We run a chain of grocery shops and want a small electric delivery vehicle that drives itself along the pavement from shop to customer.
Shop staff load it, and the customer opens it with a code.

1. Volume: 100 vehicles a year.
2. Cargo: 30 kg in one locked, rainproof compartment that takes a 400 x 300 x 300 mm carton. While it opens, the door may reach at most 350 mm beyond the body's side.
3. Size: at most 600 mm wide, 1.2 m long and 1.0 m high. Mass at most 85 kg empty.
4. Driving, laden: at least 12 km/h on the level, ramps of 1 in 8, and 2.5 hours at 8 km/h on one charge.
5. Pavements: turn round between walls 4.5 m apart, clear a 50 mm obstacle between the wheels, and still steer after one front wheel hits a kerb at 1.5 m/s.
6. Emergency stop to ISO 13850, at least 600 mm above the ground. It brings the vehicle to rest from full speed within 2 s and then cuts drive power.
7. Without power it stays where it is, and stays locked. One person must be able to free it, push it away and open it with a key. It must not drive while freed or on charge.
8. It carries our lidar with its base at least 750 mm up and a clear horizontal view all round. The lidar is 103 mm across, 72 mm high and 0.83 kg, with a central 1/4-20 thread, two holes for 4 mm dowels 88.9 mm apart, and a cable that leaves at the side.
9. Weather: rain, direct sun, -10 to +40 °C.
10. Service: the battery, every fuse and every main plug must be reachable without taking the body off.

The builder is a small vehicle maker with its own metal, machining, welding, plastics and printing shops. It can call on outside foundries, moulders, extruders, gear cutters, platers and electronics firms.

## Design

**What the pavement asks**

I design for 70 kg empty and 100 kg laden.
- Ramp of 1 in 8: 100 x 9.81 x 0.124 = 122 N, plus about 20 N of rolling drag. On 230 mm tyres that is 142 x 0.115 / 2 = 8.2 N m at each of two driven wheels.
- Jolts: I take 3 g.
- Kerb strike: with a tyre stiffness of about 107 N/mm (to be tested), 1.5 x √(107,000 x 100) = 4.9 kN at one front wheel.

**Decisions**

1. **Steered front wheels, driven rear wheels.** Skid steering needs no linkage, but turning on the spot drags all four tyres sideways: 0.7 x 981 x 0.34 = 233 N m. That takes 233 / 0.43 x 0.115 = 62 N m per side, over seven times the ramp's torque. Wheelbase is 680 mm and track 430 mm.

2. **Geared motors inboard of the rear wheels.** An 85 mm frameless motor gives 2.4 N m from a 23 mm stack. Used directly in the hub, 8.2 N m needs about 79 mm of stack, and the rim is 64 mm wide. So each motor drives through a 5:1 planetary set and sits on its trailing arm. This gives about 11 N m rated and 30 N m peak. At 1750 rpm the robot does 15 km/h. The price is ground clearance: the arm plate around the 100 mm drive ends 62 mm above the road.

3. **A parking brake on each motor shaft.** It is spring-applied, 5 N m, so 25 N m at the wheel against 7 N m on the ramp. A latching lever behind the axle frees it. The lever also opens a switch that inhibits the drive.

4. **Springs at all four wheels.** Double wishbones at the front and trailing arms at the rear share one 41 N/mm coil-over. That gives 17 N/mm at a front tyre and 12 at a rear one, so the payload sinks the body 4 to 7 mm. Foam-filled tyres cannot go flat, but cannot be levered over a flange either, so each rim has a screwed-on ring.

5. **Rack steering sized by the kerb.** With a scrub radius of 40 mm, turning the laden front wheels at standstill takes about 0.7 x 490 x √(0.085² / 8 + 0.04²) = 17 N m for both. The 5 N m gear motor on a 13.5 mm pinion radius pushes 370 N, which is 24 N m at the 65 mm steering arms.
   - A free-rolling wheel passes a strike on at hub height, 57 mm from the kingpin axis. That puts 4.9 x 57 = 280 N m on one knuckle and 280 / 0.065 = 4.3 kN on the rack.
   - The tooth root sees 4300 / (12 x 1.5 x 0.31) = 770 MPa, so rack and pinion are of tempered 42CrMo4, which is then at about its yield strength.
   - Two hardened 6 mm dowels, 26 mm apart, key each arm to its knuckle. In S355 a 6 mm arm would bear 355 x 36 x 0.026 = 330 N m as a pure couple, and the tie rod's own push uses up the margin. The arms are therefore of tempered 42CrMo4 too, which yields at about 750 MPa and so bears 750 x 36 x 0.026 = 702 N m.
   - The pinion's free end runs in a bush, so the motor's shaft does not carry the tooth load alone.

6. **Battery under the cargo floor, electronics fore and aft.** The body is tall for its track, so the 6.2 kg pack lies low, between the axles. The computer bay is in the nose and the power bay in the tail.

7. **A welded steel frame.** Two rails and seven cross tubes of 25 x 25 x 1.5 mm carry everything, with two bent hoops for roof and door. At 3 g one rail bends under 1500 x 0.68 / 8 = 128 N m. That is about 130 MPa at a screw hole, against 235. Fatigue at the holes and welds is still to be worked out.

8. **Six formed ASA panels bonded into one shell.** Drawn in one piece, a body 1037 x 496 mm and 596 mm deep has 4.6 times the area of its top, so 4 mm sheet would average 0.9 mm. Six shallow panels keep about 3.5 mm. ASA grows some 2.6 mm more than steel over the 795 mm between the mounts for 40 K. The shell is therefore clamped at the front and slides ±3 mm at the rear.

9. **A door that lifts.** Hinged at one end, a 465 mm door would reach 465 mm out. On two gooseneck ribs with the axis under the roof, it reaches 318 mm at mid-swing. A damped gas spring lifts it. The latch stays locked without power, and a key under the sill releases it by cable.

10. **The lidar on its own mast.** The mast stands on the front hoop, so the plastic roof does not move the sensor. The base is at 831 mm. The pedestal ends at 849 mm, just below the lidar's window.

11. **Power and stopping.** The 25.9 V, 30 Ah pack gives 60 A, and 120 A for 10 s. The robot takes 43 A rated and 109 A peak. The stop button makes the motors brake at 2.3 m/s² on the level and more gently downhill, with steering alive. After 2 s a relay opens the contactor and the brakes' feed. The charger's third pole holds the contactor open.

**Making a hundred a year**

- Panels: vacuum-formed and routed. No large injection mould pays at this volume.
- Pedestal, lamp sockets, baffles and body blocks: printed in PA12, since their shapes vary and need no tool.
- Decks, pan, cargo box, subframe: laser-cut, and all but the flat decks bent, so they keep constant thickness and open bends.
- Hubs, drive housings, shafts: turned, with seats that must run true bored in one chucking where possible.
- Wishbones and knuckles: milled from aluminium plate.
- Welded and bent forks are 2 mm wider than what they hold. Picked shims fill the gap as built.
- Bought: motors, gear sets, brakes, dampers, bearings, tyres, battery, drivers, sensors, latch.

**Cables**

- Each drive has one cable, which leaves through a gland and has slack at the arm's pivot.
- Cables between the bays run behind the cargo wall.
- Nine leads join the body to the chassis.

**Putting it together**

1. Weld and coat the frame.
2. Build the front suspension and steering on the subframe, and bolt it up as a module.
3. Build the rear drives on their arms, and hang them.
4. Fit the lidar mast, battery pan and both decks with their units.
5. Fit the cargo box, hinge bows and equipment plate.
6. Bond and equip the shell, lower it over the frame, screw it down and plug it in through the hatches.
7. Fit the mudguards. Put the battery, its lid and the service covers in through the door opening, then hang the door.
8. Fit the wheels, set the toe and calibrate the sensors.

**Against the brief**

| Need | Verdict |
|---|---|
| 100 a year | No process needs a large injection mould; the shops' hours for two a week are not worked out yet |
| 30 kg; carton | Carton met: opening 441 mm long, room 324 mm high under the shut door's necks. Payload and rain seal to be tested |
| Opening by code | Keypad on the tail; its software isn't shown and is to be tested |
| Door reach 350 mm | Met: 318 mm |
| Size | Met: 540 x 1049 x 903 mm |
| 85 kg | To be weighed: estimate 70 kg; a sum of the pieces comes nearer 77 |
| 12 km/h; 1 in 8 | Met by calculation: 15 km/h; 11 N m against 8.2, or 8.7 if it weighs 77 kg empty |
| 2.5 hours | To be tested: 777 Wh allows 311 W, of which electronics take about 104 |
| Turn in 4.5 m | Met by calculation: about 3.8 m at 25 degrees of lock |
| 50 mm obstacle | Met: 62 mm |
| Kerb strike | Missed: at the full 4.9 kN the rack's teeth and the front cross tubes have no reserve against yielding. The tubes need a thicker wall, still to be worked out, at some cost in mass, and the dowels' holes in the aluminium knuckle are to be checked for the same blow. The model that follows has neither the thicker tubes nor the clutch, shorter motor and end stop named below this table, and all of them hold up its release. The strike itself is then to be tested |
| Emergency stop | Height met: 672 mm. Stop on dry ground not yet shown: on the level, rest in 1.8 s from 15 km/h leaves under 0.2 s for the delay of relay and driver, on an assumed grip. A cap at 13 km/h would give 1.6 s. Down a 1 in 8 ramp the rear tyres alone give (0.7 x 487 / (1 + 0.7 x 0.4 / 0.68) - 122) / 100 = 1.2 m/s², which would take 3.5 s from 15 km/h. The software therefore lowers speed and braking in step with the slope, before the robot is on it, down to 6 km/h and 1 m/s² at 1 in 8, which takes 1.7 s. Wet ground to be tested; that test may lower these speeds, but below a grip of about 0.4 even 12 km/h takes over 2 s, and the front wheels then need brakes. The stop circuit's performance level, at least c by ISO 13850, must be calculated |
| No power, freeing, charging | Holding met: 25 N m at each rear wheel against 7 on the ramp. Lock, key and drive bars met, as in 3, 9 and 11. Pushing away not shown: the unpowered gear motor may hold the front wheels on lock. The force to straighten them must be found; if it is too much for one person, the steering needs a release too |
| Lidar | Met with the door shut: base at 831 mm, horizontal view clear. Missed with it open: its edge rises to about 880 mm, into the view on that side, so the body controller bars the drive until the latch's door switch finds the door shut. A door stop at 95 degrees instead of 100, not in the model yet, would end the edge at about 847 mm, below the lidar's window |
| Weather | To be tested |
| Service | Met: two 336 x 320 mm hatches and a floor lid lead to the battery, fuse block and main plugs. Fuses inside bought units would be out of reach, so the pack has its own 125 A fuse in a holder beside its plug, and the two drivers and the pre-charge unit have theirs in holders on the case, which may cost more |

**Trade-offs and what stays open**

- The wheel's centre lies 57 mm outside the kingpin axis, which makes kerb strikes hard on the steering. 4.3 kN at the rack is 58 N m at a 5 N m gear motor unless it back-drives. A slip clutch between motor and pinion, set just above 5 N m, must spare the motor and the teeth. Only 9 mm are free between motor and battery pan, so it takes a shorter motor of the same torque, yet to be found, and the rack's end stop must be worked out for the rest of the blow.
- Only the rear wheels brake.
- With the centre of gravity taken at 400 mm, the robot tips at about 10 km/h on full lock, where it corners at 5.3 m/s². The software keeps it to half of that in every turn, which is 7 km/h on full lock.

design.py (build123d, millimetres) builds the pieces and their assembly, and ends with product, the parts list, where each made piece names the folder of its shop programs. Its other words: bodies: what moves as one, the first standing still; joins: how the copies of a body hold; joints: a tree, each at 0 in the pose drawn; stops: copies that meet at the end of a range; loops: pins that close a linkage; couples: gears, screws, belts and cables; followers: pushed along until they touch; rolls: how it runs on the floor; springs: their two ends; cables: drawn only; order: each copy with the way it comes from, and how far; show: about six seconds of the product at work; along: threaded on before the wire is fixed; bends: pressed aside as the other moves; carries: the load of its use; yearly: how many are made in a year; spec: the ratings, loads, sizes and flows of such a product; drives: what moves each axis; tools: tool points with their payload; tolerances: datums, sizes and fits that matter, by piece. Part 1 of 5:

FILE: design.py
import math
from collections import namedtuple
from functools import cache

from build123d import *

# ---- Wheels and stance. The nose points to -y, the door is on the -x side.
WHEELBASE, TRACK = 680, 430
TYRE_D, TYRE_W = 230, 85  # 9 x 3.50-4
FRONT_Y, REAR_Y, AXLE_Z = -WHEELBASE / 2, WHEELBASE / 2, TYRE_D / 2

# ---- Skin
WALL = 3.5  # formed from 4 mm sheet, the brow from 5
HALF_W, SILL_Z, TAIL_SILL_Z, ROOF_Z = 248, 146, 215, 742
WAIST_Z, TUMBLE_R, SHOULDER_R, CORNER_R = 470, 2400, 42, 34
NOSE_Y, NOSE_R, NOSE_LEAN = 540, 1200, 17
TAIL_Y, TAIL_R, TAIL_LEAN = 497, 2000, 10
KNEE_Z, KNEE_R = 495, 160  # where nose and tail begin to lean
SEAM_X, SEAM_Z, BOND = 205, 720, 0.2  # seams between the panels and their bond line
ARCH_R, FLARE_R, FLARE_OUT, FLARE_SLOPE, FLARE_EDGE = 135, 157, 22, 32, 7
BELT_Z, BELT_H, BELT_R, BELT_END, TAIL_BELT_END = 522, 12, 4, -458, 375
LAMP_X, LAMP_Z, LAMP_D, NOSE_CAMERA_D = 130, 378, 60, 28
SMILE_X, SMILE_Z, SMILE_RISE, SMILE_H = 178, 243, 21, 12
CHIN_HALF, CHIN_Z, CHIN_DEEP, CHIN_SLOPE = 124, 183, 8, 42
TRAY_W, TRAY_Y, TRAY_DEEP = 300, (-120, 165), 8
DOOR_Y, DOOR_Z, DOOR_R, DOOR_GAP, DOOR_PROUD = (-200, 265), 305, 20, 3, 2
GILLS = [((-296, 595), (-398, 542)), ((-268, 548), (-380, 492)), ((-245, 507), (-355, 449))]
GILL_W = 7
SONAR_Y, SONAR_Z, SONAR_D = (-232, -302), 647, 18
FLAP_Y, FLAP_Z, FLAP_W, FLAP_H = -302, 330, 88, 64
SILL_SCREW = (188, 185)
MARKER = (375, 340)
LIDAR_Y, ANTENNA_Y = -365, 340
LIDAR_D, LIDAR_Z, LIDAR_H, ROOF_HOLE, PEDESTAL_HOLE = 103, 831, 72, 115, 112
LIDAR_OUTLET, LIDAR_OUTLET_Z = (9, 10), 7  # the VLP-16's fixed cable leaves the side of its base through a strain relief, under the pedestal's top
ROOF_NOTCH = (76, 12)  # x and radius of the roof hole's notch, which passes over that cable; the pedestal covers it
PEDESTAL_W, PEDESTAL_L, PEDESTAL_TOP = 196, 122, 849
PEDESTAL_SCREWS = [(x, LIDAR_Y + y) for x in (-85, 85) for y in (-18, 18)]
BRIDGE_HALF, BRIDGE_TOP, BRIDGE_Y, BRIDGE_SWEEP = 229, 838, (-437, -333), 34  # its feet run out tangent to the shoulders
OPENING_HALF, OPENING_TOP, OPENING_END = 180, 802, 763
WINDOW_W, WINDOW_H, WINDOW_Z = 42, 48, 775
RIB_Y, DOOR_SCREW_Z = (-178, 222), 360
STOP_Z, KEYPAD_Z, REAR_SONAR = 672, 575, (120, 335)  # on the tail, the stop button above the 600 of ISO 13850
SEAM_STRIP, JAMB_LAP, JAMB_LEDGE, SEAL_T, GASKET_W = (183, 217), 15, 12, 3, 4
BIG = 2000


def sin(degrees):
    return math.sin(math.radians(degrees))


def cos(degrees):
    return math.cos(math.radians(degrees))


def tan(degrees):
    return math.tan(math.radians(degrees))


def slab(x=(-BIG, BIG), y=(-BIG, BIG), z=(-BIG, BIG)):
    """A block between the given limits."""
    (x0, x1), (y0, y1), (z0, z1) = sorted(x), sorted(y), sorted(z)
    return Solid.make_box(x1 - x0, y1 - y0, z1 - z0, Plane((x0, y0, z0)))


def across(x):
    """The side view at x: sketch coordinates are y and z."""
    return Plane.YZ.offset(x)


def frontal(y):
    """The front view at y: sketch coordinates are x and z; it extrudes toward -y."""
    return Plane.XZ.offset(-y)


def profile(*points):
    """Half of a turned piece in the XZ plane: (diameter, z), or (diameter, z, chamfer)."""
    corners = [Vector(p[0] / 2, p[1]) for p in points]
    outline = []
    for k, (corner, point) in enumerate(zip(corners, points)):
        beside = (corners[k - 1], corners[(k + 1) % len(corners)])
        outline += [corner + (other - corner).normalized() * point[2] for other in beside] if len(point) > 2 else [corner]
    return Plane.XZ * Face(Wire.make_polygon(outline))


def strip(path, thickness, radius):
    """The section of a bent sheet: path is the middle of the sheet, radius the inner one."""
    with BuildSketch() as bent:
        with BuildLine():
            FilletPolyline(*path, radius=radius + thickness / 2)
            offset(amount=thickness / 2, side=Side.BOTH, kind=Kind.ARC)
        make_face()
        for end, before in ((path[0], path[1]), (path[-1], path[-2])):
            with Locations(Location(end, math.degrees(math.atan2(end[1] - before[1], end[0] - before[0])))):
                Rectangle(thickness, thickness + 0.2, align=(Align.MIN, Align.CENTER), mode=Mode.SUBTRACT)
    return bent.sketch


def polar(radius, degrees, centre=(0, 0)):
    return (centre[0] + radius * cos(degrees), centre[1] + radius * sin(degrees))


def link(a, ra, b, rb):
    """Two circles and their common tangents."""
    heading = math.degrees(math.atan2(b[1] - a[1], b[0] - a[0]))
    turn = math.degrees(math.acos((ra - rb) / math.dist(a, b)))
    with BuildSketch() as shape:
        with BuildLine():
            ThreePointArc(polar(ra, heading + turn, a), polar(ra, heading + 180, a), polar(ra, heading - turn, a))
            ThreePointArc(polar(rb, heading + turn, b), polar(rb, heading, b), polar(rb, heading - turn, b))
            for side in (turn, -turn):
                Line(polar(ra, heading + side, a), polar(rb, heading + side, b))
        make_face()
    return shape.sketch


UP, DOWN, LEFT, RIGHT, BACK, AHEAD = (0, 0, 1), (0, 0, -1), (1, 0, 0), (-1, 0, 0), (0, 1, 0), (0, -1, 0)
PITCH = {3: 0.5, 4: 0.7, 5: 0.8, 6: 1.0, 8: 1.25, 12: 1.75, 14: 2.0, 16: 1.5}
TAP_DRILL = {3: 2.5, 4: 3.3, 5: 4.2, 6: 5.0, 8: 6.8, 14: 12.0, 16: 14.5}
Drilled = namedtuple("Drilled", "at along d depth kind", defaults=["through"])  # kind: through, blind, reamed (through), reamed blind, tapped (blind) or tapped through


def drill(holes):
    """Cuts the holes in the part that is being built; a blind one ends in the drill's point."""
    for hole in holes:
        r, end = hole.d / 2, hole.depth
        outline = [(0, 0), (2 * r, 0), (2 * r, end)]
        if hole.kind == "tapped":
            r, end = TAP_DRILL[hole.d] / 2, end + 2.5 * PITCH[hole.d]
            outline += [(2 * r, hole.depth), (2 * r, end)]
        elif hole.kind == "reamed blind":
            r, end = r - 0.1, end + 0.5
            outline += [(2 * r, hole.depth), (2 * r, end)]
        outline.append((0, end + (r / tan(59) if hole.kind in ("tapped", "blind", "reamed blind") else 0)))
        tool = Solid.revolve(profile(*outline), 360, Axis.Z)
        add(Plane(hole.at, z_dir=hole.along) * tool, mode=Mode.SUBTRACT)


def rounds(points, d):
    """Round holes in the sketch that is being drawn."""
    with Locations(*points):
        Circle(d / 2, mode=Mode.SUBTRACT)


def post(d, z0, z1, at=(0, 0), mode=Mode.ADD):
    """A cylinder along z in the part that is being built."""
    with Locations((*at, (z0 + z1) / 2)):
        Cylinder(d / 2, abs(z1 - z0), mode=mode)


# ---- Body panels

@cache
def section(inset):
    """The body's cross-section, so far inside the paint."""
    half, top, radius = HALF_W - inset, ROOF_Z - inset, TUMBLE_R - inset
    edge = half - radius + math.sqrt(radius**2 - (top - WAIST_Z) ** 2)
    with BuildSketch() as outline:
        with BuildLine():
            for s in (-1, 1):
                Line((s * half, 60), (s * half, WAIST_Z))
                TangentArc((s * half, WAIST_Z), (s * edge, top), tangent=(0, 1))
            Line((-edge, top), (edge, top))
            Line((-half, 60), (half, 60))
        make_face()
        fillet(outline.vertices().group_by(Axis.Y)[-1], SHOULDER_R - inset)
    return outline.sketch


def end_crown(way, reach, radius, lean, inset):
    """All that lies behind the crowned nose (way -1) or ahead of the tail (way 1)."""
    r, knee = radius - inset, KNEE_Z - inset * tan(lean / 2)
    with BuildPart() as crown:
        with BuildSketch(Plane((0, way * (reach - radius), 0), x_dir=(0, way, 0), z_dir=(way, 0, 0))) as profile:
            Polygon((0, 0), (r, 0), (r, knee), (r - 400 * tan(lean), knee + 400), (0, knee + 400), align=None)
            fillet(profile.vertices().sort_by_distance((r, knee, 0))[0], KNEE_R - inset)
        revolve(axis=Axis((0, way * (reach - radius), 0), (0, 0, 1)))
    return crown.part.rotate(Axis((0, way * (reach - radius), 0), (0, 0, 1)), 90)


@cache
def skin(inset):
    """The whole body as one solid, so far inside the paint."""
    with BuildPart() as body:
        with BuildSketch(frontal(0)):
            add(section(inset))
        extrude(amount=600, both=True)
        add(end_crown(-1, NOSE_Y, NOSE_R, NOSE_LEAN, inset), mode=Mode.INTERSECT)
        add(end_crown(1, TAIL_Y, TAIL_R, TAIL_LEAN, inset), mode=Mode.INTERSECT)
        long_faces = [f for f in body.faces() if f.bounding_box().size.Y > 600 and f.center().Z > 61]
        fillet([e for f in long_faces for e in f.edges() if e.bounding_box().size.Y < 600], CORNER_R - inset)
    return body.part


def flare(y, inset, root=14):
    """The wheel arch's flare on the +x side; it starts so far inside the side."""
    foot, top = FLARE_R - inset / cos(FLARE_SLOPE), FLARE_OUT - inset
    with BuildPart() as cone:
        with BuildSketch(Plane((HALF_W, y, AXLE_Z))) as profile:
            Polygon((-root, 0), (top, 0), (top, top * tan(FLARE_SLOPE) - foot), (-root, -foot - root * tan(FLARE_SLOPE)), align=None)
            fillet(profile.vertices().group_by(Axis.X)[-1].sort_by(Axis.Y)[0], FLARE_EDGE - inset)
        revolve(axis=Axis((0, y, AXLE_Z), (1, 0, 0)))
    return cone.part


@cache
def side_form(inset):
    """The +x side as it comes off the forming tool, solid."""
    with BuildPart() as side:
        add(skin(inset))
        for y in (FRONT_Y, REAR_Y):
            add(flare(y, inset) & slab(z=(SILL_Z - 20, BIG)))
    return side.part


def door_outline(grow):
    """The door's opening in the side view, running out at the top."""
    with BuildSketch() as outline:
        with Locations((sum(DOOR_Y) / 2, DOOR_Z - grow)):
            RectangleRounded(DOOR_Y[1] - DOOR_Y[0] + 2 * grow, 600, DOOR_R + grow, align=(Align.CENTER, Align.MIN))
    return outline.sketch


def side_cuts(with_door):
    """All that is routed out of a side panel, in the side view."""
    with BuildSketch() as cuts:
        with Locations((FRONT_Y, AXLE_Z), (REAR_Y, AXLE_Z)):
            Circle(ARCH_R)
        with Locations((REAR_Y, TAIL_SILL_Z)):
            Rectangle(250, 200, align=(Align.MIN, Align.MAX))
        for end, way in ((BELT_END, -1), (TAIL_BELT_END, 1)):
            with Locations((end + way * 80, BELT_Z)):
                RectangleRounded(160 + BOND, BELT_H + BOND, BELT_R + BOND / 2)
        for a, b in GILLS:
            SlotCenterPoint(((a[0] + b[0]) / 2, (a[1] + b[1]) / 2), a, GILL_W)
        with Locations(*[(y, SONAR_Z) for y in SONAR_Y], MARKER):
            Circle(SONAR_D / 2)
        with Locations(SILL_SCREW):
            SlotOverall(9, 6)  # the side grows in the sun
        if with_door:
            add(door_outline(0))
            with Locations((FLAP_Y, FLAP_Z)):
                RectangleRounded(FLAP_W, FLAP_H, 8)
    return cuts.sketch


def side_panel(with_door):
    with BuildPart() as panel:
        add(side_form(0) & slab(x=(SEAM_X + BOND, BIG), z=(SILL_Z, BIG)))
        add(side_form(WALL), mode=Mode.SUBTRACT)
        with BuildSketch(across(SEAM_X - 5)):
            add(side_cuts(with_door))
        extrude(amount=100, mode=Mode.SUBTRACT)
    return panel.part


def make_left_side():
    return side_panel(False)  # as the door side without its openings


def make_right_side():
    with BuildPart() as panel:
        add(mirror(side_panel(True), Plane.YZ, mode=Mode.PRIVATE))
    return panel.part


def chin(inset):
    """The shallow recess at the nose's lower edge, grown by inset."""
    def outline(grow):
        with BuildSketch() as trapezoid:
            half, top = CHIN_HALF + grow * tan(CHIN_SLOPE / 2), CHIN_Z + grow
            Polygon((-half, top), (-half - (top - 90) / tan(CHIN_SLOPE), 90), (half + (top - 90) / tan(CHIN_SLOPE), 90), (half, top), align=None)
            fillet(trapezoid.vertices().group_by(Axis.Y)[-1], 30 + grow)
        return trapezoid.sketch
    with BuildPart() as recess:
        for y, grow in ((-NOSE_Y - 10, 10), (-NOSE_Y + 25, -25)):  # its walls slope at 45 degrees
            with BuildSketch(frontal(y)):
                add(outline(grow + inset / cos(45)))
        loft(ruled=True)
        with Locations((0, NOSE_R - NOSE_Y, 150)):
            Cylinder(NOSE_R - CHIN_DEEP - inset, 200, mode=Mode.SUBTRACT)
    return recess.part


@cache
def face_form(inset):
    with BuildPart() as face:
        add(skin(inset) & slab(y=(-BIG, -380)))
        add(chin(inset), mode=Mode.SUBTRACT)
    return face.part


def smile_outline(grow):
    with BuildSketch() as smile:
        with BuildLine(mode=Mode.PRIVATE) as middle:
            ThreePointArc((-SMILE_X, SMILE_Z + SMILE_RISE), (0, SMILE_Z), (SMILE_X, SMILE_Z + SMILE_RISE))
        SlotArc(middle.edge(), SMILE_H + 2 * grow)
    return smile.sketch


def face_cuts():
    with BuildSketch() as cuts:
        with Locations((-LAMP_X, LAMP_Z), (LAMP_X, LAMP_Z)):
            Circle(LAMP_D / 2)
        with Locations((0, LAMP_Z)):
            Circle(NOSE_CAMERA_D / 2)
        add(smile_outline(0))
    return cuts.sketch


def make_face_panel():
    with BuildPart() as panel:
        add(face_form(0) & slab(x=(-SEAM_X, SEAM_X), y=(-BIG, -400), z=(SILL_Z, BELT_Z - (BELT_H + BOND) / 2)))
        add(face_form(WALL), mode=Mode.SUBTRACT)
        with BuildSketch(frontal(-480)):
            add(face_cuts())
        extrude(amount=80, mode=Mode.SUBTRACT)
    return panel.part


def make_brow_panel():
    with BuildPart() as panel:
        add(skin(0) & slab(x=(-SEAM_X, SEAM_X), y=(-BIG, -380), z=(BELT_Z + (BELT_H + BOND) / 2, SEAM_Z - BOND)))
        add(skin(WALL), mode=Mode.SUBTRACT)
    return panel.part


def on_tail(z):
    """The point on the middle of the tail's leaning part."""
    return (0, TAIL_Y - (z - KNEE_Z) * tan(TAIL_LEAN), z)


TAIL_NORMAL = (0, cos(TAIL_LEAN), sin(TAIL_LEAN))
TAIL_HOLES = [Drilled(on_tail(STOP_Z), tuple(-v for v in TAIL_NORMAL), 22.3, WALL + 1)]


def make_tail_panel():
    with BuildPart() as panel:
        add(skin(0) & slab(x=(-SEAM_X, SEAM_X), y=(380, BIG), z=(TAIL_SILL_Z, SEAM_Z - BOND)))
        add(skin(WALL), mode=Mode.SUBTRACT)
        with BuildSketch(frontal(520)):
            add(tail_cuts())
        extrude(amount=100, mode=Mode.SUBTRACT)
        drill(TAIL_HOLES)
    return panel.part


def tail_cuts():
    with BuildSketch() as cuts:
        for x, z, d in ((0, LAMP_Z, NOSE_CAMERA_D), (0, KEYPAD_Z, 16), *((s * REAR_SONAR[0], REAR_SONAR[1], SONAR_D) for s in (-1, 1))):
            with Locations((x, z)):
                Circle(d / 2)
    return cuts.sketch


@cache
def roof_form(inset):
    with BuildPart() as roof:
        add(skin(inset) & slab(z=(SEAM_Z - 20, BIG)))
        for z, grow in ((ROOF_Z + 2, 2 / tan(30)), (ROOF_Z - TRAY_DEEP, -TRAY_DEEP / tan(30))):  # the shallow tray; its walls slope at 30 degrees
            grow += inset * tan(15)
            with BuildSketch(Plane.XY.offset(z - inset)):
                with Locations((0, sum(TRAY_Y) / 2)):
                    RectangleRounded(TRAY_W + 2 * grow, TRAY_Y[1] - TRAY_Y[0] + 2 * grow, 45 + grow)
        loft(ruled=True, mode=Mode.SUBTRACT)
    return roof.part


def roof_cuts():
    with BuildSketch() as cuts:
        add(link((0, LIDAR_Y), ROOF_HOLE / 2, (ROOF_NOTCH[0], LIDAR_Y), ROOF_NOTCH[1]))
        for at, d in (((0, ANTENNA_Y), 12.5), *((p, 6) for p in PEDESTAL_SCREWS)):
            with Locations(at):
                Circle(d / 2)
    return cuts.sketch


def make_roof_panel():
    with BuildPart() as panel:
        add(roof_form(0) & slab(x=(-SEAM_X, SEAM_X), z=(SEAM_Z, BIG)))
        add(roof_form(WALL), mode=Mode.SUBTRACT)
        with BuildSketch(Plane.XY.offset(SEAM_Z)):
            add(roof_cuts())
        extrude(amount=30, mode=Mode.SUBTRACT)
    return panel.part


def layer(outer, inner, x=(-BIG, 0), y=(-300, 300), z=(200, BIG)):
    """What lies between two depths under the paint, along the middle of the body."""
    with BuildPart() as shell:
        with BuildSketch(frontal(max(y))):
            add(section(outer))
            add(section(inner), mode=Mode.SUBTRACT)
        extrude(amount=abs(y[1] - y[0]))
        add(slab(x=x, z=z), mode=Mode.INTERSECT)
    return shell.part


def make_door_skin():
    with BuildPart() as door:
        add(layer(-DOOR_PROUD, WALL - DOOR_PROUD, x=(-BIG, -SEAM_X - DOOR_GAP)))
        with BuildSketch(across(-260)):
            add(door_outline(-DOOR_GAP))
            rounds([(y, DOOR_SCREW_Z) for y in RIB_Y], 6)
        extrude(amount=70, mode=Mode.INTERSECT)
    return door.part


def make_door_jamb():  # the rebate behind the opening
    with BuildPart() as jamb:
        add(layer(WALL + BOND, 2 * WALL, x=(-BIG, -JAMB_TOP)))
        with BuildSketch(across(-260)):
            add(door_outline(JAMB_LAP))
            add(door_outline(-JAMB_LEDGE), mode=Mode.SUBTRACT)
        extrude(amount=70, mode=Mode.INTERSECT)
    return jamb.part


def make_door_gasket():  # 3 mm sponge tape, which the shut door squeezes by a third
    with BuildPart() as gasket:
        with BuildSketch(across(-260)):
            add(door_outline(-DOOR_GAP - 1))
        extrude(amount=260 - SEAM_X - DOOR_GAP - 1)
        with BuildSketch(across(-260)):
            add(door_outline(-DOOR_GAP - 1 - GASKET_W))
        extrude(amount=261 - SEAM_STRIP[1], mode=Mode.SUBTRACT)
        add(layer(WALL - DOOR_PROUD, WALL - DOOR_PROUD + SEAL_T), mode=Mode.INTERSECT)
    return gasket.part


BACKING_T, ROOF_STRIP_L, DOUBLER_LAP, DOUBLER_TOP = 3, 820, 10, 728  # behind the bonded seams
CORNER_STRIP = (24, 250, BACKING_T)
SHOULDER = (HALF_W - TUMBLE_R + math.sqrt((TUMBLE_R - SHOULDER_R) ** 2 - (ROOF_Z - SHOULDER_R - WAIST_Z) ** 2), ROOF_Z - SHOULDER_R)  # x and z of its centre
ROOF_STRIP_BEND = 35
JAMB_TOP = SHOULDER[0] + (SHOULDER_R - WALL - BOND) * sin(ROOF_STRIP_BEND) + BOND / 2  # the jamb butts on the roof strip with a bond line
LAP_SPAN, LAP_Y = 25, (DOOR_Y[0] - (JAMB_LAP - JAMB_LEDGE) / 2, DOOR_Y[1] + (JAMB_LAP - JAMB_LEDGE) / 2)  # degrees of the shoulder to each side of that butt


def make_roof_strip():
    (x, z), radius = SHOULDER, SHOULDER_R - WALL
    with BuildPart() as backing:
        with BuildSketch(frontal(ROOF_STRIP_L / 2)):
            with BuildLine():
                outer, inner = (CenterArc(SHOULDER, r, 90, -ROOF_STRIP_BEND) for r in (radius, radius - BACKING_T))
                Line(outer @ 1, inner @ 1)
                Polyline(outer @ 0, (SEAM_STRIP[0], z + radius), (SEAM_STRIP[0], z + radius - BACKING_T), inner @ 0)
            make_face()
        extrude(amount=ROOF_STRIP_L)
    return backing.part


def make_jamb_lap():
    """Bonded under the butt of jamb and roof strip, whose vee its rib fills: the door's gasket has one unbroken land."""
    butt, under_jamb, under_strip = 90 - ROOF_STRIP_BEND, SHOULDER_R - 2 * WALL - BOND / 2, SHOULDER_R - WALL - BACKING_T - BOND / 2
    rib_x, rib_top = JAMB_TOP - BOND / 2, under_strip + 1.4
    on_rib = lambda r: (rib_x, SHOULDER[1] + math.sqrt(r**2 - (rib_x - SHOULDER[0]) ** 2))
    with BuildPart() as lap:
        with BuildSketch(frontal(0)):
            with BuildLine():
                inner = CenterArc(SHOULDER, under_jamb - BACKING_T, butt - LAP_SPAN, 2 * LAP_SPAN)
                jamb = RadiusArc(on_rib(under_jamb), polar(under_jamb, butt - LAP_SPAN, SHOULDER), under_jamb)
                roof = CenterArc(SHOULDER, under_strip, butt - 0.2, LAP_SPAN + 0.2)
                Polyline(jamb @ 0, on_rib(rib_top), polar(rib_top, butt - 0.2, SHOULDER), roof @ 0)
                Line(inner @ 0, jamb @ 1)
                Line(inner @ 1, roof @ 1)
            make_face()
        extrude(amount=(JAMB_LAP + JAMB_LEDGE) / 2, both=True)
    return lap.part


def doubler(way):
    """An inner skin behind the brow (way -1) or the tail (way 1), which laps the roof and the sides; it is bonded in first, and the panel is laid on it."""
    half = SEAM_X + DOUBLER_LAP
    with BuildPart() as inner:
        add(skin(WALL) & slab(x=(-half, half), y=(way * 380, way * BIG), z=(BELT_Z + BELT_H, DOUBLER_TOP)))
        add(skin(WALL + BACKING_T), mode=Mode.SUBTRACT)
    return inner.part


def make_brow_doubler():
    return doubler(-1)


DOUBLER_HOLES = [Drilled(on_tail(z), TAIL_HOLES[0].along, d, 10) for z, d in ((STOP_Z, 23), (KEYPAD_Z, 20))]


def make_tail_doubler():
    with BuildPart() as inner:
        add(doubler(1))
        drill(DOUBLER_HOLES)
    return inner.part


def make_corner_strip():
    with BuildPart() as backing:
        with BuildSketch():
            RectangleRounded(*CORNER_STRIP[:2], 4)
        extrude(amount=CORNER_STRIP[2])
    return backing.part


GUIDE_DEEP = 12


def guide_blank(end):
    """A light guide in the belt line, on the +x side, from the nose's middle or the tail panel to the end of its slot; its middle plane is z = 0."""
    cut = lambda inset: Pos(0, 0, -BELT_Z) * (skin(inset) & slab(z=(BELT_Z, BIG))).faces().sort_by(Axis.Z)[0]
    with BuildPart() as guide:
        extrude(cut(0), amount=BELT_H / 2, both=True)
        extrude(cut(GUIDE_DEEP), amount=BELT_H, both=True, mode=Mode.SUBTRACT)
        add(slab(x=(BOND / 4 if end < 0 else SEAM_X + BOND, BIG), y=(end, math.copysign(BIG, end))), mode=Mode.INTERSECT)
    return guide.part


def belt_guide(end):
    """Its end is rounded to the slot, which it fills but for the bond line."""
    with BuildPart() as guide:
        add(guide_blank(end))
        with BuildSketch(across(0)):
            with Locations((end + math.copysign(100, end), 0)):
                RectangleRounded(200, BELT_H, BELT_R)
        extrude(amount=HALF_W + 5, mode=Mode.INTERSECT)
    return guide.part


def make_belt_guide():
    return belt_guide(BELT_END)


def make_tail_guide():
    return belt_guide(TAIL_BELT_END)


SMILE_T = 6


def make_smile_guide():
    with BuildPart() as window:
        with BuildSketch(frontal(-480)):
            add(smile_outline(-0.15))
        extrude(amount=80)
        post(2 * NOSE_R, 200, 300, (0, NOSE_R - NOSE_Y), Mode.INTERSECT)
    with BuildPart() as guide:
        thicken(max((f for f in window.faces() if f.geom_type == GeomType.CYLINDER and f.normal_at().Y < -0.9), key=lambda f: f.area), -SMILE_T)
    return guide.part


PEDESTAL_WALL, WINDOW_Y = 2.5, LIDAR_Y - PEDESTAL_L / 2 - 2


def pedestal_plan(inset):
    with BuildSketch() as plan:
        with Locations((0, LIDAR_Y)):
            Ellipse(PEDESTAL_W / 2 - inset, PEDESTAL_L / 2 - inset)
    return plan.sketch


ARCH_WALL, ARCH_DRAFT, ARCH_FOOT = 3, 3, ROOF_Z - 16  # formed, open underneath


def arch_form(inset):
    """The arch as a solid segment, so far inside its paint."""
    rise = BRIDGE_TOP - ARCH_FOOT
    radius, sweep_r = ((BRIDGE_HALF**2 + h**2) / (2 * h) for h in (rise, BRIDGE_SWEEP))
    lean, low, high = 130 * tan(ARCH_DRAFT), ARCH_FOOT - 10, ARCH_FOOT + 120
    with BuildPart() as arch:
        with BuildSketch(across(0)):
            Polygon((-500, low), (BRIDGE_Y[1] - inset, low), (BRIDGE_Y[1] - inset - lean, high), (-500, high), align=None)
        extrude(amount=250, both=True)
        with Locations(frontal(0).location * Pos(0, BRIDGE_TOP - radius) * Rot(0, 0, -90)):
            Cylinder(radius - inset, BIG, mode=Mode.INTERSECT)
        with Locations((0, BRIDGE_Y[0] + sweep_r, (low + high) / 2)):
            Cone(sweep_r - inset, sweep_r - inset - lean, high - low, mode=Mode.INTERSECT)
        fillet([e for e in arch.edges() if e.position_at(0.5).Z > low + 30], 5 - inset)
    return arch.part


def under_arch():
    """The body and the opening under the arch, seen from the front."""
    with BuildPart() as under:
        with BuildSketch(frontal(-280)) as opening:
            with BuildLine():
                inner = ThreePointArc((-OPENING_HALF, OPENING_END), (0, OPENING_TOP), (OPENING_HALF, OPENING_END))
                Polyline(inner @ 1, (OPENING_HALF + 6, 700), (-OPENING_HALF - 6, 700), inner @ 0)
            make_face()
            fillet(opening.vertices().group_by(Axis.Y)[-1], 12)
            add(section(-BOND / 2))
        extrude(amount=200)
    return under.part


def make_roof_arch():
    with BuildPart() as arch:
        add(arch_form(0) & slab(z=(ARCH_FOOT, BIG)))
        add([arch_form(ARCH_WALL), under_arch()], mode=Mode.SUBTRACT)
        with BuildSketch(Plane.XY.offset(ROOF_Z)):
            add(pedestal_plan(-BOND))
        extrude(amount=PEDESTAL_TOP - ROOF_Z, mode=Mode.SUBTRACT)
    return arch.part


def make_pedestal():
    with BuildPart() as pedestal:
        for inset, mode in ((0, Mode.ADD), (PEDESTAL_WALL, Mode.SUBTRACT)):
            with BuildSketch(Plane.XY.offset(ROOF_Z)):
                add(pedestal_plan(inset))
            extrude(amount=PEDESTAL_TOP - ROOF_Z - inset, mode=mode)
        with BuildSketch(frontal(WINDOW_Y + 7.5)):  # the camera window's frame
            with Locations((0, WINDOW_Z)):
                RectangleRounded(WINDOW_W + 8, WINDOW_H + 3, 4)
        extrude(amount=7.5)
        for deep, shrink in ((3, 0), (12, 6)):
            with BuildSketch(frontal(WINDOW_Y + deep)):
                with Locations((0, WINDOW_Z)):
                    RectangleRounded(WINDOW_W - shrink, WINDOW_H - shrink, 3)
            extrude(amount=deep, mode=Mode.SUBTRACT)
        post(PEDESTAL_HOLE, PEDESTAL_TOP - 10, PEDESTAL_TOP, (0, LIDAR_Y), Mode.SUBTRACT)
        for at in PEDESTAL_SCREWS:
            post(13, ROOF_Z, PEDESTAL_TOP - PEDESTAL_WALL, at)
            post(6, ROOF_Z, ROOF_Z + 11.5, at, Mode.SUBTRACT)
    return pedestal.part


def make_camera_window():
    with BuildPart() as window:
        with BuildSketch():
            RectangleRounded(WINDOW_W - 0.4, WINDOW_H - 0.4, 3)
        extrude(amount=3)
    return window.part


LAMP_FRONT, LAMP_DEEP = -531, 26


def make_lamp_socket():  # bonded behind the face
    with BuildPart() as socket:
        with BuildSketch(frontal(LAMP_FRONT + LAMP_DEEP + 3)):
            with Locations((LAMP_X, 0)):
                Circle(LAMP_D / 2 + 6)
        extrude(amount=45)
        post(2 * (NOSE_R - WALL), -50, 50, (0, NOSE_R - NOSE_Y), Mode.INTERSECT)
        drill([Drilled((LAMP_X, LAMP_FRONT + LAMP_DEEP, 0), AHEAD, LAMP_D, 45), Drilled((LAMP_X, LAMP_FRONT + LAMP_DEEP, 0), BACK, 12.5, 3)])
    return socket.part


BAFFLE = (-408, -236, 438, 606)  # y and z of the rain trap behind the gills


def make_gill_baffle():
    y0, y1, z0, z1 = BAFFLE
    with BuildPart() as baffle:
        add(layer(WALL, WALL + 12.5, x=(0, BIG), y=(y0, y1), z=(z0, z1)))
        add(layer(0, WALL + 9.5, x=(0, BIG), y=(y0 + 4, y1 - 4), z=(z0 + 6, z1 + 1)), mode=Mode.SUBTRACT)  # the air leaves at the top
    return baffle.part


def make_right_gill_baffle():
    with BuildPart() as baffle:
        add(mirror(make_gill_baffle(), Plane.YZ, mode=Mode.PRIVATE))
    return baffle.part


POCKET_DEEP, POCKET_SOCKETS, FLAP_MAGNETS = 30, (-17, 17), [(x, 8) for x in (-39, 39)]  # behind the charging flap
FLAP_T, FLAP_AXIS, FLAP_OPEN, POCKET_W, FLAP_PIN = 1.5, (19, -4), 90, FLAP_W - 20, (3, 16, 28)  # the axis' y and z; the pins' size and the x of their inner ends
FLAP_BACK = WALL - FLAP_T


def make_charge_pocket():
    """z = 0 is the side panel's inner face; x runs along the robot, y downward."""
    (y, z), lever = FLAP_AXIS, FLAP_BACK - FLAP_AXIS[1]
    with BuildPart() as pocket:
        with BuildSketch():
            RectangleRounded(FLAP_W + 9, FLAP_H + 9, 8)
        extrude(amount=-POCKET_DEEP)
        with BuildSketch():
            RectangleRounded(FLAP_W - 0.6, FLAP_H - 0.6, 8)
        extrude(amount=FLAP_BACK)
        with BuildSketch(across(0)):  # pressed at its lower edge, the flap tips out at the top, and stops level
            Polygon((y - 6, WALL), (y - 6, FLAP_BACK - 0.4), (y, FLAP_BACK - 0.4), (y, z - 5), (y + lever, z - 5), (y + lever, z - 14), (y + 14, z - 14), (y + 14, WALL), align=None)
            rounds([FLAP_AXIS], 2 * lever - 0.8)
        extrude(amount=FLAP_W / 2 - 0.3, both=True, mode=Mode.SUBTRACT)
        with BuildSketch(Plane.XY.offset(3 - POCKET_DEEP)):
            RectangleRounded(POCKET_W, FLAP_H - 6, 4)
        extrude(amount=POCKET_DEEP, mode=Mode.SUBTRACT)
        for x in POCKET_SOCKETS:
            post(20.3, -POCKET_DEEP, 0, (x, 0), Mode.SUBTRACT)
        for at in FLAP_MAGNETS:
            post(6.2, FLAP_BACK - 3, WALL, at, Mode.SUBTRACT)
        drill([Drilled((-FLAP_W, y, z), LEFT, FLAP_PIN[0] + 0.1, 2 * FLAP_W)])
    return pocket.part


def make_charge_flap():
    with BuildPart() as flap:
        with BuildSketch():
            RectangleRounded(FLAP_W - 2, FLAP_H - 4, 7)
        extrude(amount=FLAP_T)
    return flap.part


def make_flap_knuckle():  # bonded behind the flap, in the pocket's coordinates
    (y, z), half = FLAP_AXIS, POCKET_W / 2 - 0.3
    with BuildPart() as knuckle:
        with BuildSketch(across(0)):
            Polygon((y - 10, FLAP_BACK), (y - 4, z), (y + 4, z), (y + 4, FLAP_BACK), align=None)
            with Locations(FLAP_AXIS):
                Circle(4)
        extrude(amount=half, both=True)
        drill(Drilled((s * half, y, z), (-s, 0, 0), FLAP_PIN[0] + 0.3, 7) for s in (-1, 1))
    return knuckle.part


BODY_MOUNT_X, BODY_MOUNT_Y, BLOCK = 232, (-395, 400), (21, 50, 30)


def make_body_block():
    """Bonded to the side; its screw comes up the z axis."""
    with BuildPart() as block:
        reach = HALF_W - WALL - BODY_MOUNT_X
        with BuildSketch(frontal(BLOCK[1] / 2)):
            Polygon((reach, 0), (reach, BLOCK[2]), (reach - 5, BLOCK[2]), (reach - BLOCK[0], 15), (reach - BLOCK[0], 0), align=None)
        extrude(amount=BLOCK[1])
        post(6, 0, 12, mode=Mode.SUBTRACT)
    return block.part


def waterline(side, end):
    """The body's outline at the height of the decks, so far inside the paint at the sides and at the ends."""
    with BuildSketch() as outline:
        Rectangle(2 * (HALF_W - side), BIG)
        for y, radius in ((NOSE_R - NOSE_Y, NOSE_R), (TAIL_Y - TAIL_R, TAIL_R)):
            with Locations((0, y)):
                Circle(radius - end, mode=Mode.INTERSECT)
        fillet(outline.vertices().filter_by(lambda v: abs(v.X) > 200), CORNER_R - side)
    return outline.sketch


END_SEAL, SIDE_SEAL = (24, 10, 3), (10, 8, 3)  # between body and chassis: width, height and squeeze
DECK_WING = (BODY_MOUNT_Y[0] - BLOCK[1] / 2 - 4, BODY_MOUNT_Y[1] + BLOCK[1] / 2 + 4)  # beyond these the decks have the body's width


def end_seal(y):
    with BuildPart() as seal:
        with BuildSketch():
            add(waterline(WALL, WALL))
            add(waterline(WALL + END_SEAL[0], WALL + END_SEAL[0]), mode=Mode.SUBTRACT)
        extrude(amount=END_SEAL[1])
        add(slab(y=y), mode=Mode.INTERSECT)
    return seal.part


def make_nose_seal():
    return end_seal((-BIG, BODY_MOUNT_Y[0] - BLOCK[1] / 2))


def make_tail_seal():
    return end_seal((BODY_MOUNT_Y[1] + BLOCK[1] / 2, BIG))


def make_side_seal():
    with BuildPart() as seal:
        Box(SIDE_SEAL[0], BODY_MOUNT_Y[1] - BODY_MOUNT_Y[0] - BLOCK[1], SIDE_SEAL[1], align=(Align.MAX, Align.CENTER, Align.MIN))
    return seal.part


# ---- Door gear: two goosenecks under the roof, a damped gas spring and a striker bar
HINGE, DOOR_OPEN = (-150, 712), 100  # x and z of the axis
RIB_T, RIB_DEEP, RIB_FOOT = 10, 18, 323
NECK_R, NECK_W, NECK_ANGLE = 83, 14, 286
LUG = polar(35.5, 337, HINGE)
STRUT_ANCHOR = (12, 688)
STRIKER, STRIKER_D = (-214, 335), 10
BOW_T, BOW_GAP, BOW_X, BUFFER_D = 4, 1.2, (-182, 28), 12
DOOR_STOP = polar((NECK_W + BUFFER_D) / 2, NECK_ANGLE - DOOR_OPEN - 90, polar(23, NECK_ANGLE - DOOR_OPEN, HINGE))
RIB_HOLES = [Drilled((HINGE[0], -RIB_T / 2, HINGE[1]), BACK, 10, RIB_T, "reamed"), Drilled((LUG[0], -RIB_T / 2, LUG[1]), BACK, 5, RIB_T, "tapped through"),
             Drilled((STRIKER[0], -RIB_T / 2, STRIKER[1]), BACK, 5.5, RIB_T), Drilled((WALL - DOOR_PROUD - HALF_W, 0, DOOR_SCREW_Z), LEFT, 5, 11, "tapped")]


def make_door_rib():
    inside = WALL - DOOR_PROUD
    with BuildPart() as rib:
        with BuildSketch(frontal(0)):
            add(section(inside))
            add(section(inside + RIB_DEEP), mode=Mode.SUBTRACT)
            Polygon((-260, RIB_FOOT), (-180, RIB_FOOT), (-180, HINGE[1] - 5), (-260, HINGE[1] - 5), align=None, mode=Mode.INTERSECT)
            rounds([HINGE], 2 * NECK_R - NECK_W + 0.4)
            with BuildLine(mode=Mode.PRIVATE) as neck:
                CenterArc(HINGE, NECK_R, 205, NECK_ANGLE - 205)
            SlotArc(neck.edge(), NECK_W)
            add(link(HINGE, NECK_W / 2, polar(NECK_R, NECK_ANGLE, HINGE), NECK_W / 2))
            add(link(HINGE, 11, LUG, 7))
            add(link(STRIKER, 9, (inside + 10 - HALF_W, STRIKER[1] + 4), 9))
        extrude(amount=RIB_T / 2, both=True)
        drill(RIB_HOLES)
    return rib.part


STRIKER_L = RIB_Y[1] - RIB_Y[0] - RIB_T
STRIKER_HOLES = [Drilled((0, 0, z), way, 5, 13, "tapped") for z, way in ((0, UP), (STRIKER_L, DOWN))]


def make_striker_bar():
    with BuildPart() as bar:
        post(STRIKER_D, 0, STRIKER_L)
        drill(STRIKER_HOLES)
    return bar.part


def sleeve(outer, bore, length, edge=0.3):
    with BuildPart() as tube:
        revolve(profile((bore, 0), (outer, 0, edge), (outer, length, edge), (bore, length)), Axis.Z)
    return tube.part


def make_strut_spacer():
    return sleeve(12, 6.2, 13)


def make_door_buffer():
    return sleeve(BUFFER_D, 8, 12)


# ---- Welded frame of 25 x 25 x 1.5 tube
TUBE, TUBE_WALL, DECK_Z, RAIL_X, RAIL_Y = 25, 1.5, 290, 210, (-450, 440)
FRAME_Z, FRAME_LOW = DECK_Z - TUBE / 2, DECK_Z - TUBE
CROSS_L = 2 * RAIL_X - TUBE
SUBFRAME_CROSS, PLAIN_CROSS, DECK_CROSS = (-436, -278), (-205, -76, 182), (280, 427.5)
SUBFRAME_BOLTS, DECK_SCREWS, PAN_BOLTS, FLOOR_SCREWS = (-85, 0, 85), (-170, 170), (-35, 125), (-170, 235)
GUARD_SCREWS = [y + dy for y in (FRONT_Y, REAR_Y) for dy in (-45, 45)]
SPLASH_SCREWS, IMU_SCREWS = (120, 164), (100, 154)
RIVET_HEAD, PILOT = 1.5, 3.3  # rivet nut M6; pilot of a 4.2 tapping screw
CLINCH_HOLE = {4: 5.4, 5: 6.4, 6: 8.7}
HOOP_Y, HOOP_D, HOOP_WALL, HOOP_R, HOOP_Z = (LIDAR_Y, 385), 20, 1.5, 60, 716
RAIL_HOLES = [*(Drilled((-TUBE / 2, y, 0), LEFT, 9, TUBE_WALL) for y in PAN_BOLTS),
              *(Drilled((0, y, TUBE / 2), DOWN, PILOT, TUBE_WALL) for y in (*FLOOR_SCREWS, *HOOP_Y)),  # those under the hoops vent them
              *(Drilled((0, y, -TUBE / 2), UP, PILOT, TUBE_WALL) for y in GUARD_SCREWS)]
RIGHT_RAIL_HOLES = [h._replace(at=(-h.at[0], *h.at[1:]), along=(-h.along[0], *h.along[1:])) for h in RAIL_HOLES]
DECK_CROSS_HOLES = [Drilled((x, 0, TUBE / 2), DOWN, PILOT, TUBE_WALL) for x in DECK_SCREWS]
SUBFRAME_CROSS_HOLES = [*(Drilled((x, 0, TUBE / 2), DOWN, PILOT, TUBE_WALL) for x in (*DECK_SCREWS, *IMU_SCREWS)), *(Drilled((x, 0, -TUBE / 2), UP, PILOT, TUBE_WALL) for x in SPLASH_SCREWS),
                        *(Drilled((x, 0, s * TUBE / 2), (0, 0, -s), d, TUBE_WALL) for s, d in ((1, 13), (-1, 6.6)) for x in SUBFRAME_BOLTS)]  # the heads seat on the lower wall
HOOP_SCREWS = [(s * RAIL_X, z) for s in (-1, 1) for z in (455, 640)]
HOOP_HOLES = [Drilled((x, -HOOP_D / 2, z), BACK, PILOT, HOOP_WALL + 0.5) for x, z in HOOP_SCREWS]


def frame_tube(plane, length, holes):
    with BuildPart() as tube:
        with BuildSketch(plane):
            RectangleRounded(TUBE, TUBE, 2)
            RectangleRounded(TUBE - 2 * TUBE_WALL, TUBE - 2 * TUBE_WALL, 2 - TUBE_WALL, mode=Mode.SUBTRACT)
        extrude(amount=length)
        drill(holes)
    return tube.part


def make_left_rail():
    return frame_tube(frontal(RAIL_Y[1]), RAIL_Y[1] - RAIL_Y[0], RAIL_HOLES)


def make_right_rail():
    return frame_tube(frontal(RAIL_Y[1]), RAIL_Y[1] - RAIL_Y[0], RIGHT_RAIL_HOLES)


def make_subframe_cross_tube():
    return frame_tube(across(-CROSS_L / 2), CROSS_L, SUBFRAME_CROSS_HOLES)


def make_cross_tube():
    return frame_tube(across(-CROSS_L / 2), CROSS_L, DECK_CROSS_HOLES)


def make_hoop():
    with BuildPart() as hoop:
        with BuildLine(Plane.XZ):
            FilletPolyline((-RAIL_X, DECK_Z), (-RAIL_X, HOOP_Z), (RAIL_X, HOOP_Z), (RAIL_X, DECK_Z), radius=HOOP_R)
        with BuildSketch(Plane((-RAIL_X, 0, DECK_Z))):
            Circle(HOOP_D / 2)
            Circle(HOOP_D / 2 - HOOP_WALL, mode=Mode.SUBTRACT)
        sweep()
        drill(HOOP_HOLES)
    return hoop.part


MAST, MAST_WALL = (98, 50, 100), 4
MAST_Z = LIDAR_Z - MAST[2]
MAST_BOLTS = [(x, y) for x in (-28, 28) for y in (-16, 16)]
ROOF_PLATE_T, PAD_X = MAST_Z - HOOP_Z - HOOP_D / 2, 130
CAMERA_SCREWS, LIDAR_DOWELS = [(x, WINDOW_Z - MAST_Z) for x in (-10, 10)], (-44.45, 44.45)  # the dowels are 3.5 inch apart, as the VLP-16's base has them
DOWEL_GRIP = 0.02  # the lidar's dowels and the rack's pin are pressed into holes that are reamed so much under size
BOW_ARM, BOW_ARM_SCREWS, BOW_ARM_Y = (-114, -52), (-104, -62), 19  # each hinge bow's arm is screwed to its hoop's plate


def make_roof_plate():
    with BuildPart() as plate:
        with BuildSketch():
            RectangleRounded(290, MAST[1] + 4, 6)
            rounds(MAST_BOLTS, 4.5)
            rounds([(x, s * BOW_ARM_Y) for x in BOW_ARM_SCREWS for s in (-1, 1)], 5.5)
        extrude(amount=ROOF_PLATE_T)
    return plate.part


def make_roof_pad():
    with BuildPart() as pad:
        with BuildSketch():
            RectangleRounded(26, 44, 4)
        extrude(amount=8)
    return pad.part


MAST_HOLES = [*(Drilled((x, y, 0), UP, 4, MAST_WALL, "tapped through") for x, y in MAST_BOLTS),
              Drilled((0, 0, 0), UP, 14, MAST_WALL), Drilled((0, 0, MAST[2]), DOWN, 6.8, MAST_WALL),
              *(Drilled((x, 0, MAST[2]), DOWN, 4 - DOWEL_GRIP, MAST_WALL, "reamed") for x in LIDAR_DOWELS),
              *(Drilled((x, -MAST[1] / 2, z), BACK, 3.4, MAST_WALL) for x, z in CAMERA_SCREWS),
              *(Drilled((x, MAST[1] / 2, z), AHEAD, 9, MAST_WALL) for x, z in CAMERA_SCREWS)]  # for the driver


def make_lidar_mast():
    with BuildPart() as mast:
        with BuildSketch(across(-MAST[0] / 2)):
            with Locations((0, MAST[2] / 2)):
                Rectangle(*MAST[1:])
                Rectangle(MAST[1] - 2 * MAST_WALL, MAST[2] - 2 * MAST_WALL, mode=Mode.SUBTRACT)
        extrude(amount=MAST[0])
        drill(MAST_HOLES)
    return mast.part


LEDGE_X, LEDGE_Z, LEDGE_T, LEDGE_SLOT = (RAIL_X + TUBE / 2, 241), 281, 2, (8, 12)


def make_body_ledge():
    """It closes the wheel wells beside the rail and carries the body, which is clamped in the front slots and slides in the rear ones."""
    with BuildPart() as ledge:
        with BuildSketch():
            with Locations((sum(LEDGE_X) / 2, sum(RAIL_Y) / 2)):
                Rectangle(LEDGE_X[1] - LEDGE_X[0], RAIL_Y[1] - RAIL_Y[0])
            with Locations(*[(BODY_MOUNT_X, y) for y in BODY_MOUNT_Y]):
                RectangleRounded(*LEDGE_SLOT, 3.5, mode=Mode.SUBTRACT)
        extrude(amount=LEDGE_T / 2, both=True)
    return ledge.part


def make_splash_plate():
    """Under the fan's outlet; the air leaves sideways between the cross tubes."""
    with BuildPart() as plate:
        with BuildSketch():
            with Locations((sum(SPLASH_SCREWS) / 2, sum(SUBFRAME_CROSS) / 2)):
                RectangleRounded(70, SUBFRAME_CROSS[1] - SUBFRAME_CROSS[0] + TUBE, 5)
            rounds([(x, y) for x in SPLASH_SCREWS for y in SUBFRAME_CROSS], 5)
        extrude(amount=-1.5)
    return plate.part


GUARD_X, GUARD_FLAT, GUARD_DROP = (178, 241), 75, 58


def make_mudguard():
    """z = 0 lies against the underside of the rail, x = 0 under its middle."""
    with BuildPart() as guard:
        with BuildSketch(across(GUARD_X[0] - RAIL_X)):
            add(strip([(-GUARD_FLAT - GUARD_DROP, -GUARD_DROP - 0.75), (-GUARD_FLAT, -0.75), (GUARD_FLAT, -0.75), (GUARD_FLAT + GUARD_DROP, -GUARD_DROP - 0.75)], 1.5, 2))
        extrude(amount=GUARD_X[1] - GUARD_X[0])
        drill(Drilled((0, y - FRONT_Y, 0), DOWN, 5, 1.5) for y in GUARD_SCREWS[:2])
    return guard.part


# ---- Wheel: z points outward from the middle of the tyre
BEAD_D, RIM_W, RIM_D, RIM_BORE, RIM_LIP = 100.8, 64, 122, 84, 4  # bead seat of a 4 inch rim
WHEEL_PCD, HUB_FACE, WEB_T, HUB_PILOT = 60, 22, 8, 38
WHEEL_BOLTS = [polar(WHEEL_PCD / 2, 45 + 90 * k) for k in range(4)]
RING_SCREWS = [polar((BEAD_D + RIM_BORE) / 4, 90 * k) for k in range(4)]
RIM_HOLES = [Drilled((x, y, -RIM_W / 2), UP, 4, 10, "tapped") for x, y in RING_SCREWS]
HUB_HOLES = [Drilled((x, y, HUB_FACE), DOWN, 6, 8, "tapped through") for x, y in WHEEL_BOLTS]
HUB_BACK, HUB_SEAT, HUB_NOSE, CAP_TOP = -24, 20, 35, 45
FRONT_HUB_BACK, FRONT_HUB_SEAT = -15, 23  # the front hub leaves room in the rim for the knuckle
SEAT_GRIP, CAP_GRIP = 0.02, 0.04  # interference of the wheel bearings (N7) and of the hub cap
HUB_MOUTH = 32 - SEAT_GRIP


def rim_blank():
    with BuildPart() as rim:
        half = RIM_W / 2
        revolve(profile((HUB_PILOT + 0.1, HUB_FACE, 0.5), (RIM_BORE, HUB_FACE), (RIM_BORE, -half, 0.5), (BEAD_D, -half, 1), (BEAD_D, half), (RIM_D, half, 1), (RIM_D, half + 5, 1.5),
                        (BEAD_D, half + 5), (RIM_BORE + 2, HUB_FACE + WEB_T), (HUB_PILOT + 0.1, HUB_FACE + WEB_T)), Axis.Z)
    return rim.part


def rim_windows():
    with BuildSketch() as windows:
        Circle(RIM_BORE / 2 - 1)
        Circle(HUB_PILOT / 2 + 4, mode=Mode.SUBTRACT)
        for turn in (45, -45):
            Rectangle(RIM_D, 13, rotation=turn, mode=Mode.SUBTRACT)
        fillet(windows.vertices(), 3.5)
    return windows.sketch


def make_rim():
    with BuildPart() as rim:
        add(rim_blank())
        with BuildSketch(Plane.XY.offset(HUB_FACE)):
            add(rim_windows())
        extrude(amount=WEB_T, mode=Mode.SUBTRACT)
        drill([*RIM_HOLES, *(Drilled((x, y, HUB_FACE + WEB_T), DOWN, 6.6, WEB_T) for x, y in WHEEL_BOLTS)])
    return rim.part


def make_rim_ring():
    with BuildPart() as ring:
        with BuildSketch():
            Circle(RIM_D / 2)
            Circle(RIM_BORE / 2 - 2, mode=Mode.SUBTRACT)
            rounds(RING_SCREWS, 4.5)
        extrude(amount=RIM_LIP)
    return ring.part


def hub_outside(back):
    return [(42, back, 0.5), (42, HUB_FACE - 8), (72, HUB_FACE - 8, 0.5), (72, HUB_FACE, 0.5), (HUB_PILOT, HUB_FACE), (HUB_PILOT, HUB_NOSE, 0.6), (HUB_MOUTH, HUB_NOSE, 0.5)]


def make_front_hub():  # seats for two 6002 bearings
    with BuildPart() as hub:
        seat, back, front = HUB_MOUTH, FRONT_HUB_BACK, FRONT_HUB_SEAT
        revolve(profile(*hub_outside(back), (seat, front - 9), (28, front - 9), (28, back + 9), (seat, back + 9), (seat, back, 0.5)), Axis.Z)
        drill(HUB_HOLES)
    return hub.part


HUB_BORE, HUB_KEY = 17, (5, 25, 3, 2.3)  # DIN 6885 key: width, length, depth in the shaft and in the hub

def make_rear_hub():
    with BuildPart() as hub:
        revolve(profile(*hub_outside(HUB_BACK), (HUB_MOUTH, HUB_SEAT), (HUB_BORE, HUB_SEAT), (HUB_BORE, HUB_BACK, 0.5)), Axis.Z)
        add(slab(x=(0, HUB_BORE / 2 + HUB_KEY[3]), y=(-HUB_KEY[0] / 2, HUB_KEY[0] / 2), z=(HUB_BACK, HUB_SEAT)), mode=Mode.SUBTRACT)
        drill(HUB_HOLES)
    return hub.part


def make_hub_cap():
    """It plugs into the hub, so the wheel comes off over it; a blade in the groove under its head prises it out."""
    foot, plug, head, groove = HUB_NOSE - 5, HUB_MOUTH + CAP_GRIP, HUB_PILOT - 0.5, HUB_NOSE + 2
    with BuildPart() as cap:
        revolve(profile((29, foot), (plug, foot, 0.5), (plug, HUB_NOSE), (34, HUB_NOSE), (34, groove), (head, groove), (head, CAP_TOP, 3), (0, CAP_TOP), (0, CAP_TOP - 4), (29, CAP_TOP - 4)), Axis.Z)
    return cap.part


def make_hub_spacer():
    return sleeve(20, 15.2, FRONT_HUB_SEAT - FRONT_HUB_BACK - 18)


# ---- Front suspension and steering; x is measured outward, y from the front axle
PIVOT_X, KINGPIN_X, LOWER_Z, UPPER_Z = 55, 145, 120, 201
KINGPIN_OUT = 12  # the lower ball joint lies so far outside the upper one: the kingpin leans 8.4 degrees, and the scrub radius is 40
ARM_L, ARM_T, ARM_END, ARM_FACE = KINGPIN_X - PIVOT_X, 20, 65, -28
LOWER_ARM_L, LOWER_ARM_END = ARM_L + KINGPIN_OUT, ARM_END + KINGPIN_OUT
SHIM_D, SHIM_T = 20, 1  # every bent or welded fork is wider than what it holds by a shim at each end; these are picked to the gap as built, from 0.3 to 2
SLEEVE_Y, SUBFRAME_T, SUBFRAME_Z, SUBFRAME_HALF = (-76, 40), 3, 100, 80
WALLS = (SLEEVE_Y[0] - SHIM_T, SLEEVE_Y[1] + SHIM_T)
PIN_L, PIN_D, BUSH_D, END_PLAY = SLEEVE_Y[1] - SLEEVE_Y[0], 12, 14, 1.2
BALL_W, BALL_SPACER = 12, 3
BALL_OFF = BALL_W / 2 + BALL_SPACER
JOINT_D, JOINT_W, JOINT_RING, JOINT_SPACER = 19, 11, 6, 5  # the lower ball joint is a spherical plain bearing GE 8 FW
STEER_ARM_T, STEER_ARM, STEER_ARM_SCREW = 6, (-10, 65), 17
STEER_DOWEL, STEER_DOWELS = (6.01, 20), [(8.5, y) for y in (-13, 13)]
DOWEL_TIGHT, DOWEL_SLIP = 5.98, 6.03  # stock reamers: knuckle and arm are reamed together and stay a pair; the dowels are pressed into the knuckle, and the arm is opened out to slip over them
KNUCKLE_Z, KNUCKLE_W, KNUCKLE_TOP = (LOWER_Z + JOINT_W / 2 + JOINT_SPACER, UPPER_Z - BALL_OFF - STEER_ARM_T), 40, (-12, 23)
KNUCKLE_LEG, KNUCKLE_FACE = KINGPIN_OUT + 16, KINGPIN_OUT + 37
TIE_L = 94  # between the two wishbones' lengths, as its height is, so that a bump does not steer
TIE_Z, TIE_X = KNUCKLE_Z[1] - BALL_OFF, KINGPIN_X + STEER_ARM[0] - TIE_L
DAMPER_L, EYE_W, STUD_L, LONG_STUD_L, BUMP, DROOP = 124, 16, 16, 28, 13, 6
FRONT_EYE, FRONT_DAMPER_LEAN = (122, LOWER_Z), 14
FRONT_TOP = polar(DAMPER_L, 90 + FRONT_DAMPER_LEAN, FRONT_EYE)
FRONT_DAMPER_Y = SLEEVE_Y[0] + STUD_L + EYE_W / 2
MODULE, PINION_TEETH, BACKLASH, RACK_TRAVEL = 1.5, 18, 0.1, 27.5
PINION_R = MODULE * PINION_TEETH / 2
RACK_D, RACK_L, RACK_Y, RACK_Z, RACK_FLAT, RACK_GAPS = 16, 210, 89, 142, 7, 17  # its teeth point down, and their tips lie on the flat
PINION_W, PINION_L, PINION_HUB, PINION_BORE = 12, 25, 22, 12
PINION_Y, PINION_Z = RACK_Y - PINION_W / 2, RACK_Z - RACK_FLAT + MODULE - PINION_R
HOUSING_HALF, MOTOR_Y, HOUSING_Z = 45, 115, (92, 156)
HOUSING_BOLTS, MOTOR_SCREWS = [(x, z) for x in (-35, 35) for z in (110, 126)], [(x, z) for x in (-23.5, 23.5) for z in (-23.5, 23.5)]
PIVOTS, WALL_BACK = [(s * PIVOT_X, z) for s in (-1, 1) for z in (LOWER_Z, UPPER_Z)], WALLS[1] + SUBFRAME_T
THROUGH_BOLTS = [*PIVOTS, *((s * FRONT_TOP[0], FRONT_TOP[1]) for s in (-1, 1))]  # each passes both walls
SUBFRAME_HOLES = [Drilled((x, WALLS[0] - SUBFRAME_T, z), BACK, 8.2, SUBFRAME_T) for x, z in THROUGH_BOLTS]
SUBFRAME_WALL_HOLES = [Drilled((x, WALL_BACK, z), AHEAD, 8.2, SUBFRAME_T) for x, z in THROUGH_BOLTS]
FLANGE_MID = FRAME_LOW - SUBFRAME_T / 2
SUBFRAME_WEB_X, SUBFRAME_WEB_TOP = 22, FRAME_LOW - 7  # two webs brace the walls fore and aft; each is MIG welded along its outer side
SUBFRAME_WEB_HOLE, SUBFRAME_WEB_RELIEF = 60, 8  # its lower corners clear the bend and the wall's seam, and let water out


def subframe_sheet(path, bolts_y):
    """A bent half of the subframe, with its flange's holes."""
    with BuildPart() as bent:
        with BuildSketch(across(0)):
            add(strip(path, SUBFRAME_T, SUBFRAME_T))
        extrude(amount=110, both=True)
        with BuildSketch(frontal(100)):
            half = [(SUBFRAME_HALF, 90), (SUBFRAME_HALF, 190), (104, 228), (104, 270)]
            Polygon(*half, *((-x, z) for x, z in half[::-1]), align=None)
        extrude(amount=230, mode=Mode.INTERSECT)
        drill(Drilled((x, bolts_y - FRONT_Y, FRAME_LOW), DOWN, CLINCH_HOLE[6], SUBFRAME_T) for x in SUBFRAME_BOLTS)
    return bent.part


def make_subframe():
    y, floor = WALLS[0] - SUBFRAME_T / 2, SUBFRAME_Z + SUBFRAME_T / 2
    with BuildPart() as subframe:
        add(subframe_sheet([(y - 33, FLANGE_MID), (y, FLANGE_MID), (y, floor), (WALLS[1], floor)], SUBFRAME_CROSS[0]))
        drill(SUBFRAME_HOLES)
    return subframe.part


def make_subframe_wall():
    y = WALLS[1] + SUBFRAME_T / 2
    with BuildPart() as wall:
        add(subframe_sheet([(y, SUBFRAME_Z), (y, FLANGE_MID), (y + 35, FLANGE_MID)], SUBFRAME_CROSS[1]))
        drill([*SUBFRAME_WALL_HOLES, *(Drilled((x, WALLS[1], z), BACK, CLINCH_HOLE[6], SUBFRAME_T) for x, z in HOUSING_BOLTS)])
    return wall.part


def make_subframe_web():
    """Its x and y are the subframe's y and z."""
    floor = SUBFRAME_Z + SUBFRAME_T
    middle = (sum(WALLS) / 2, (floor + SUBFRAME_WEB_TOP) / 2)
    with BuildPart() as web:
        with BuildSketch() as outline:
            with Locations(middle):
                Rectangle(WALLS[1] - WALLS[0], SUBFRAME_WEB_TOP - floor)
            chamfer(outline.vertices().group_by(Axis.Y)[0], SUBFRAME_WEB_RELIEF)
            rounds([middle], SUBFRAME_WEB_HOLE)
        extrude(amount=SUBFRAME_T / 2, both=True)
    return web.part


ARM_Y = (SLEEVE_Y[0] + END_PLAY, SLEEVE_Y[1] - END_PLAY)
PIVOT_HOLE = Drilled((0, ARM_Y[0], 0), BACK, BUSH_D, ARM_Y[1] - ARM_Y[0], "reamed")
WISHBONE_HOLES = [PIVOT_HOLE, Drilled((ARM_END, 0, 0), RIGHT, 8, 20, "tapped")]
LOWER_WISHBONE_HOLES = [PIVOT_HOLE, Drilled((FRONT_EYE[0] - PIVOT_X, ARM_FACE, 0), BACK, 8, 14, "tapped")]
ARM_EYE_R, ARM_EYE_T, ARM_SHOULDER = 14, 10, 16.6
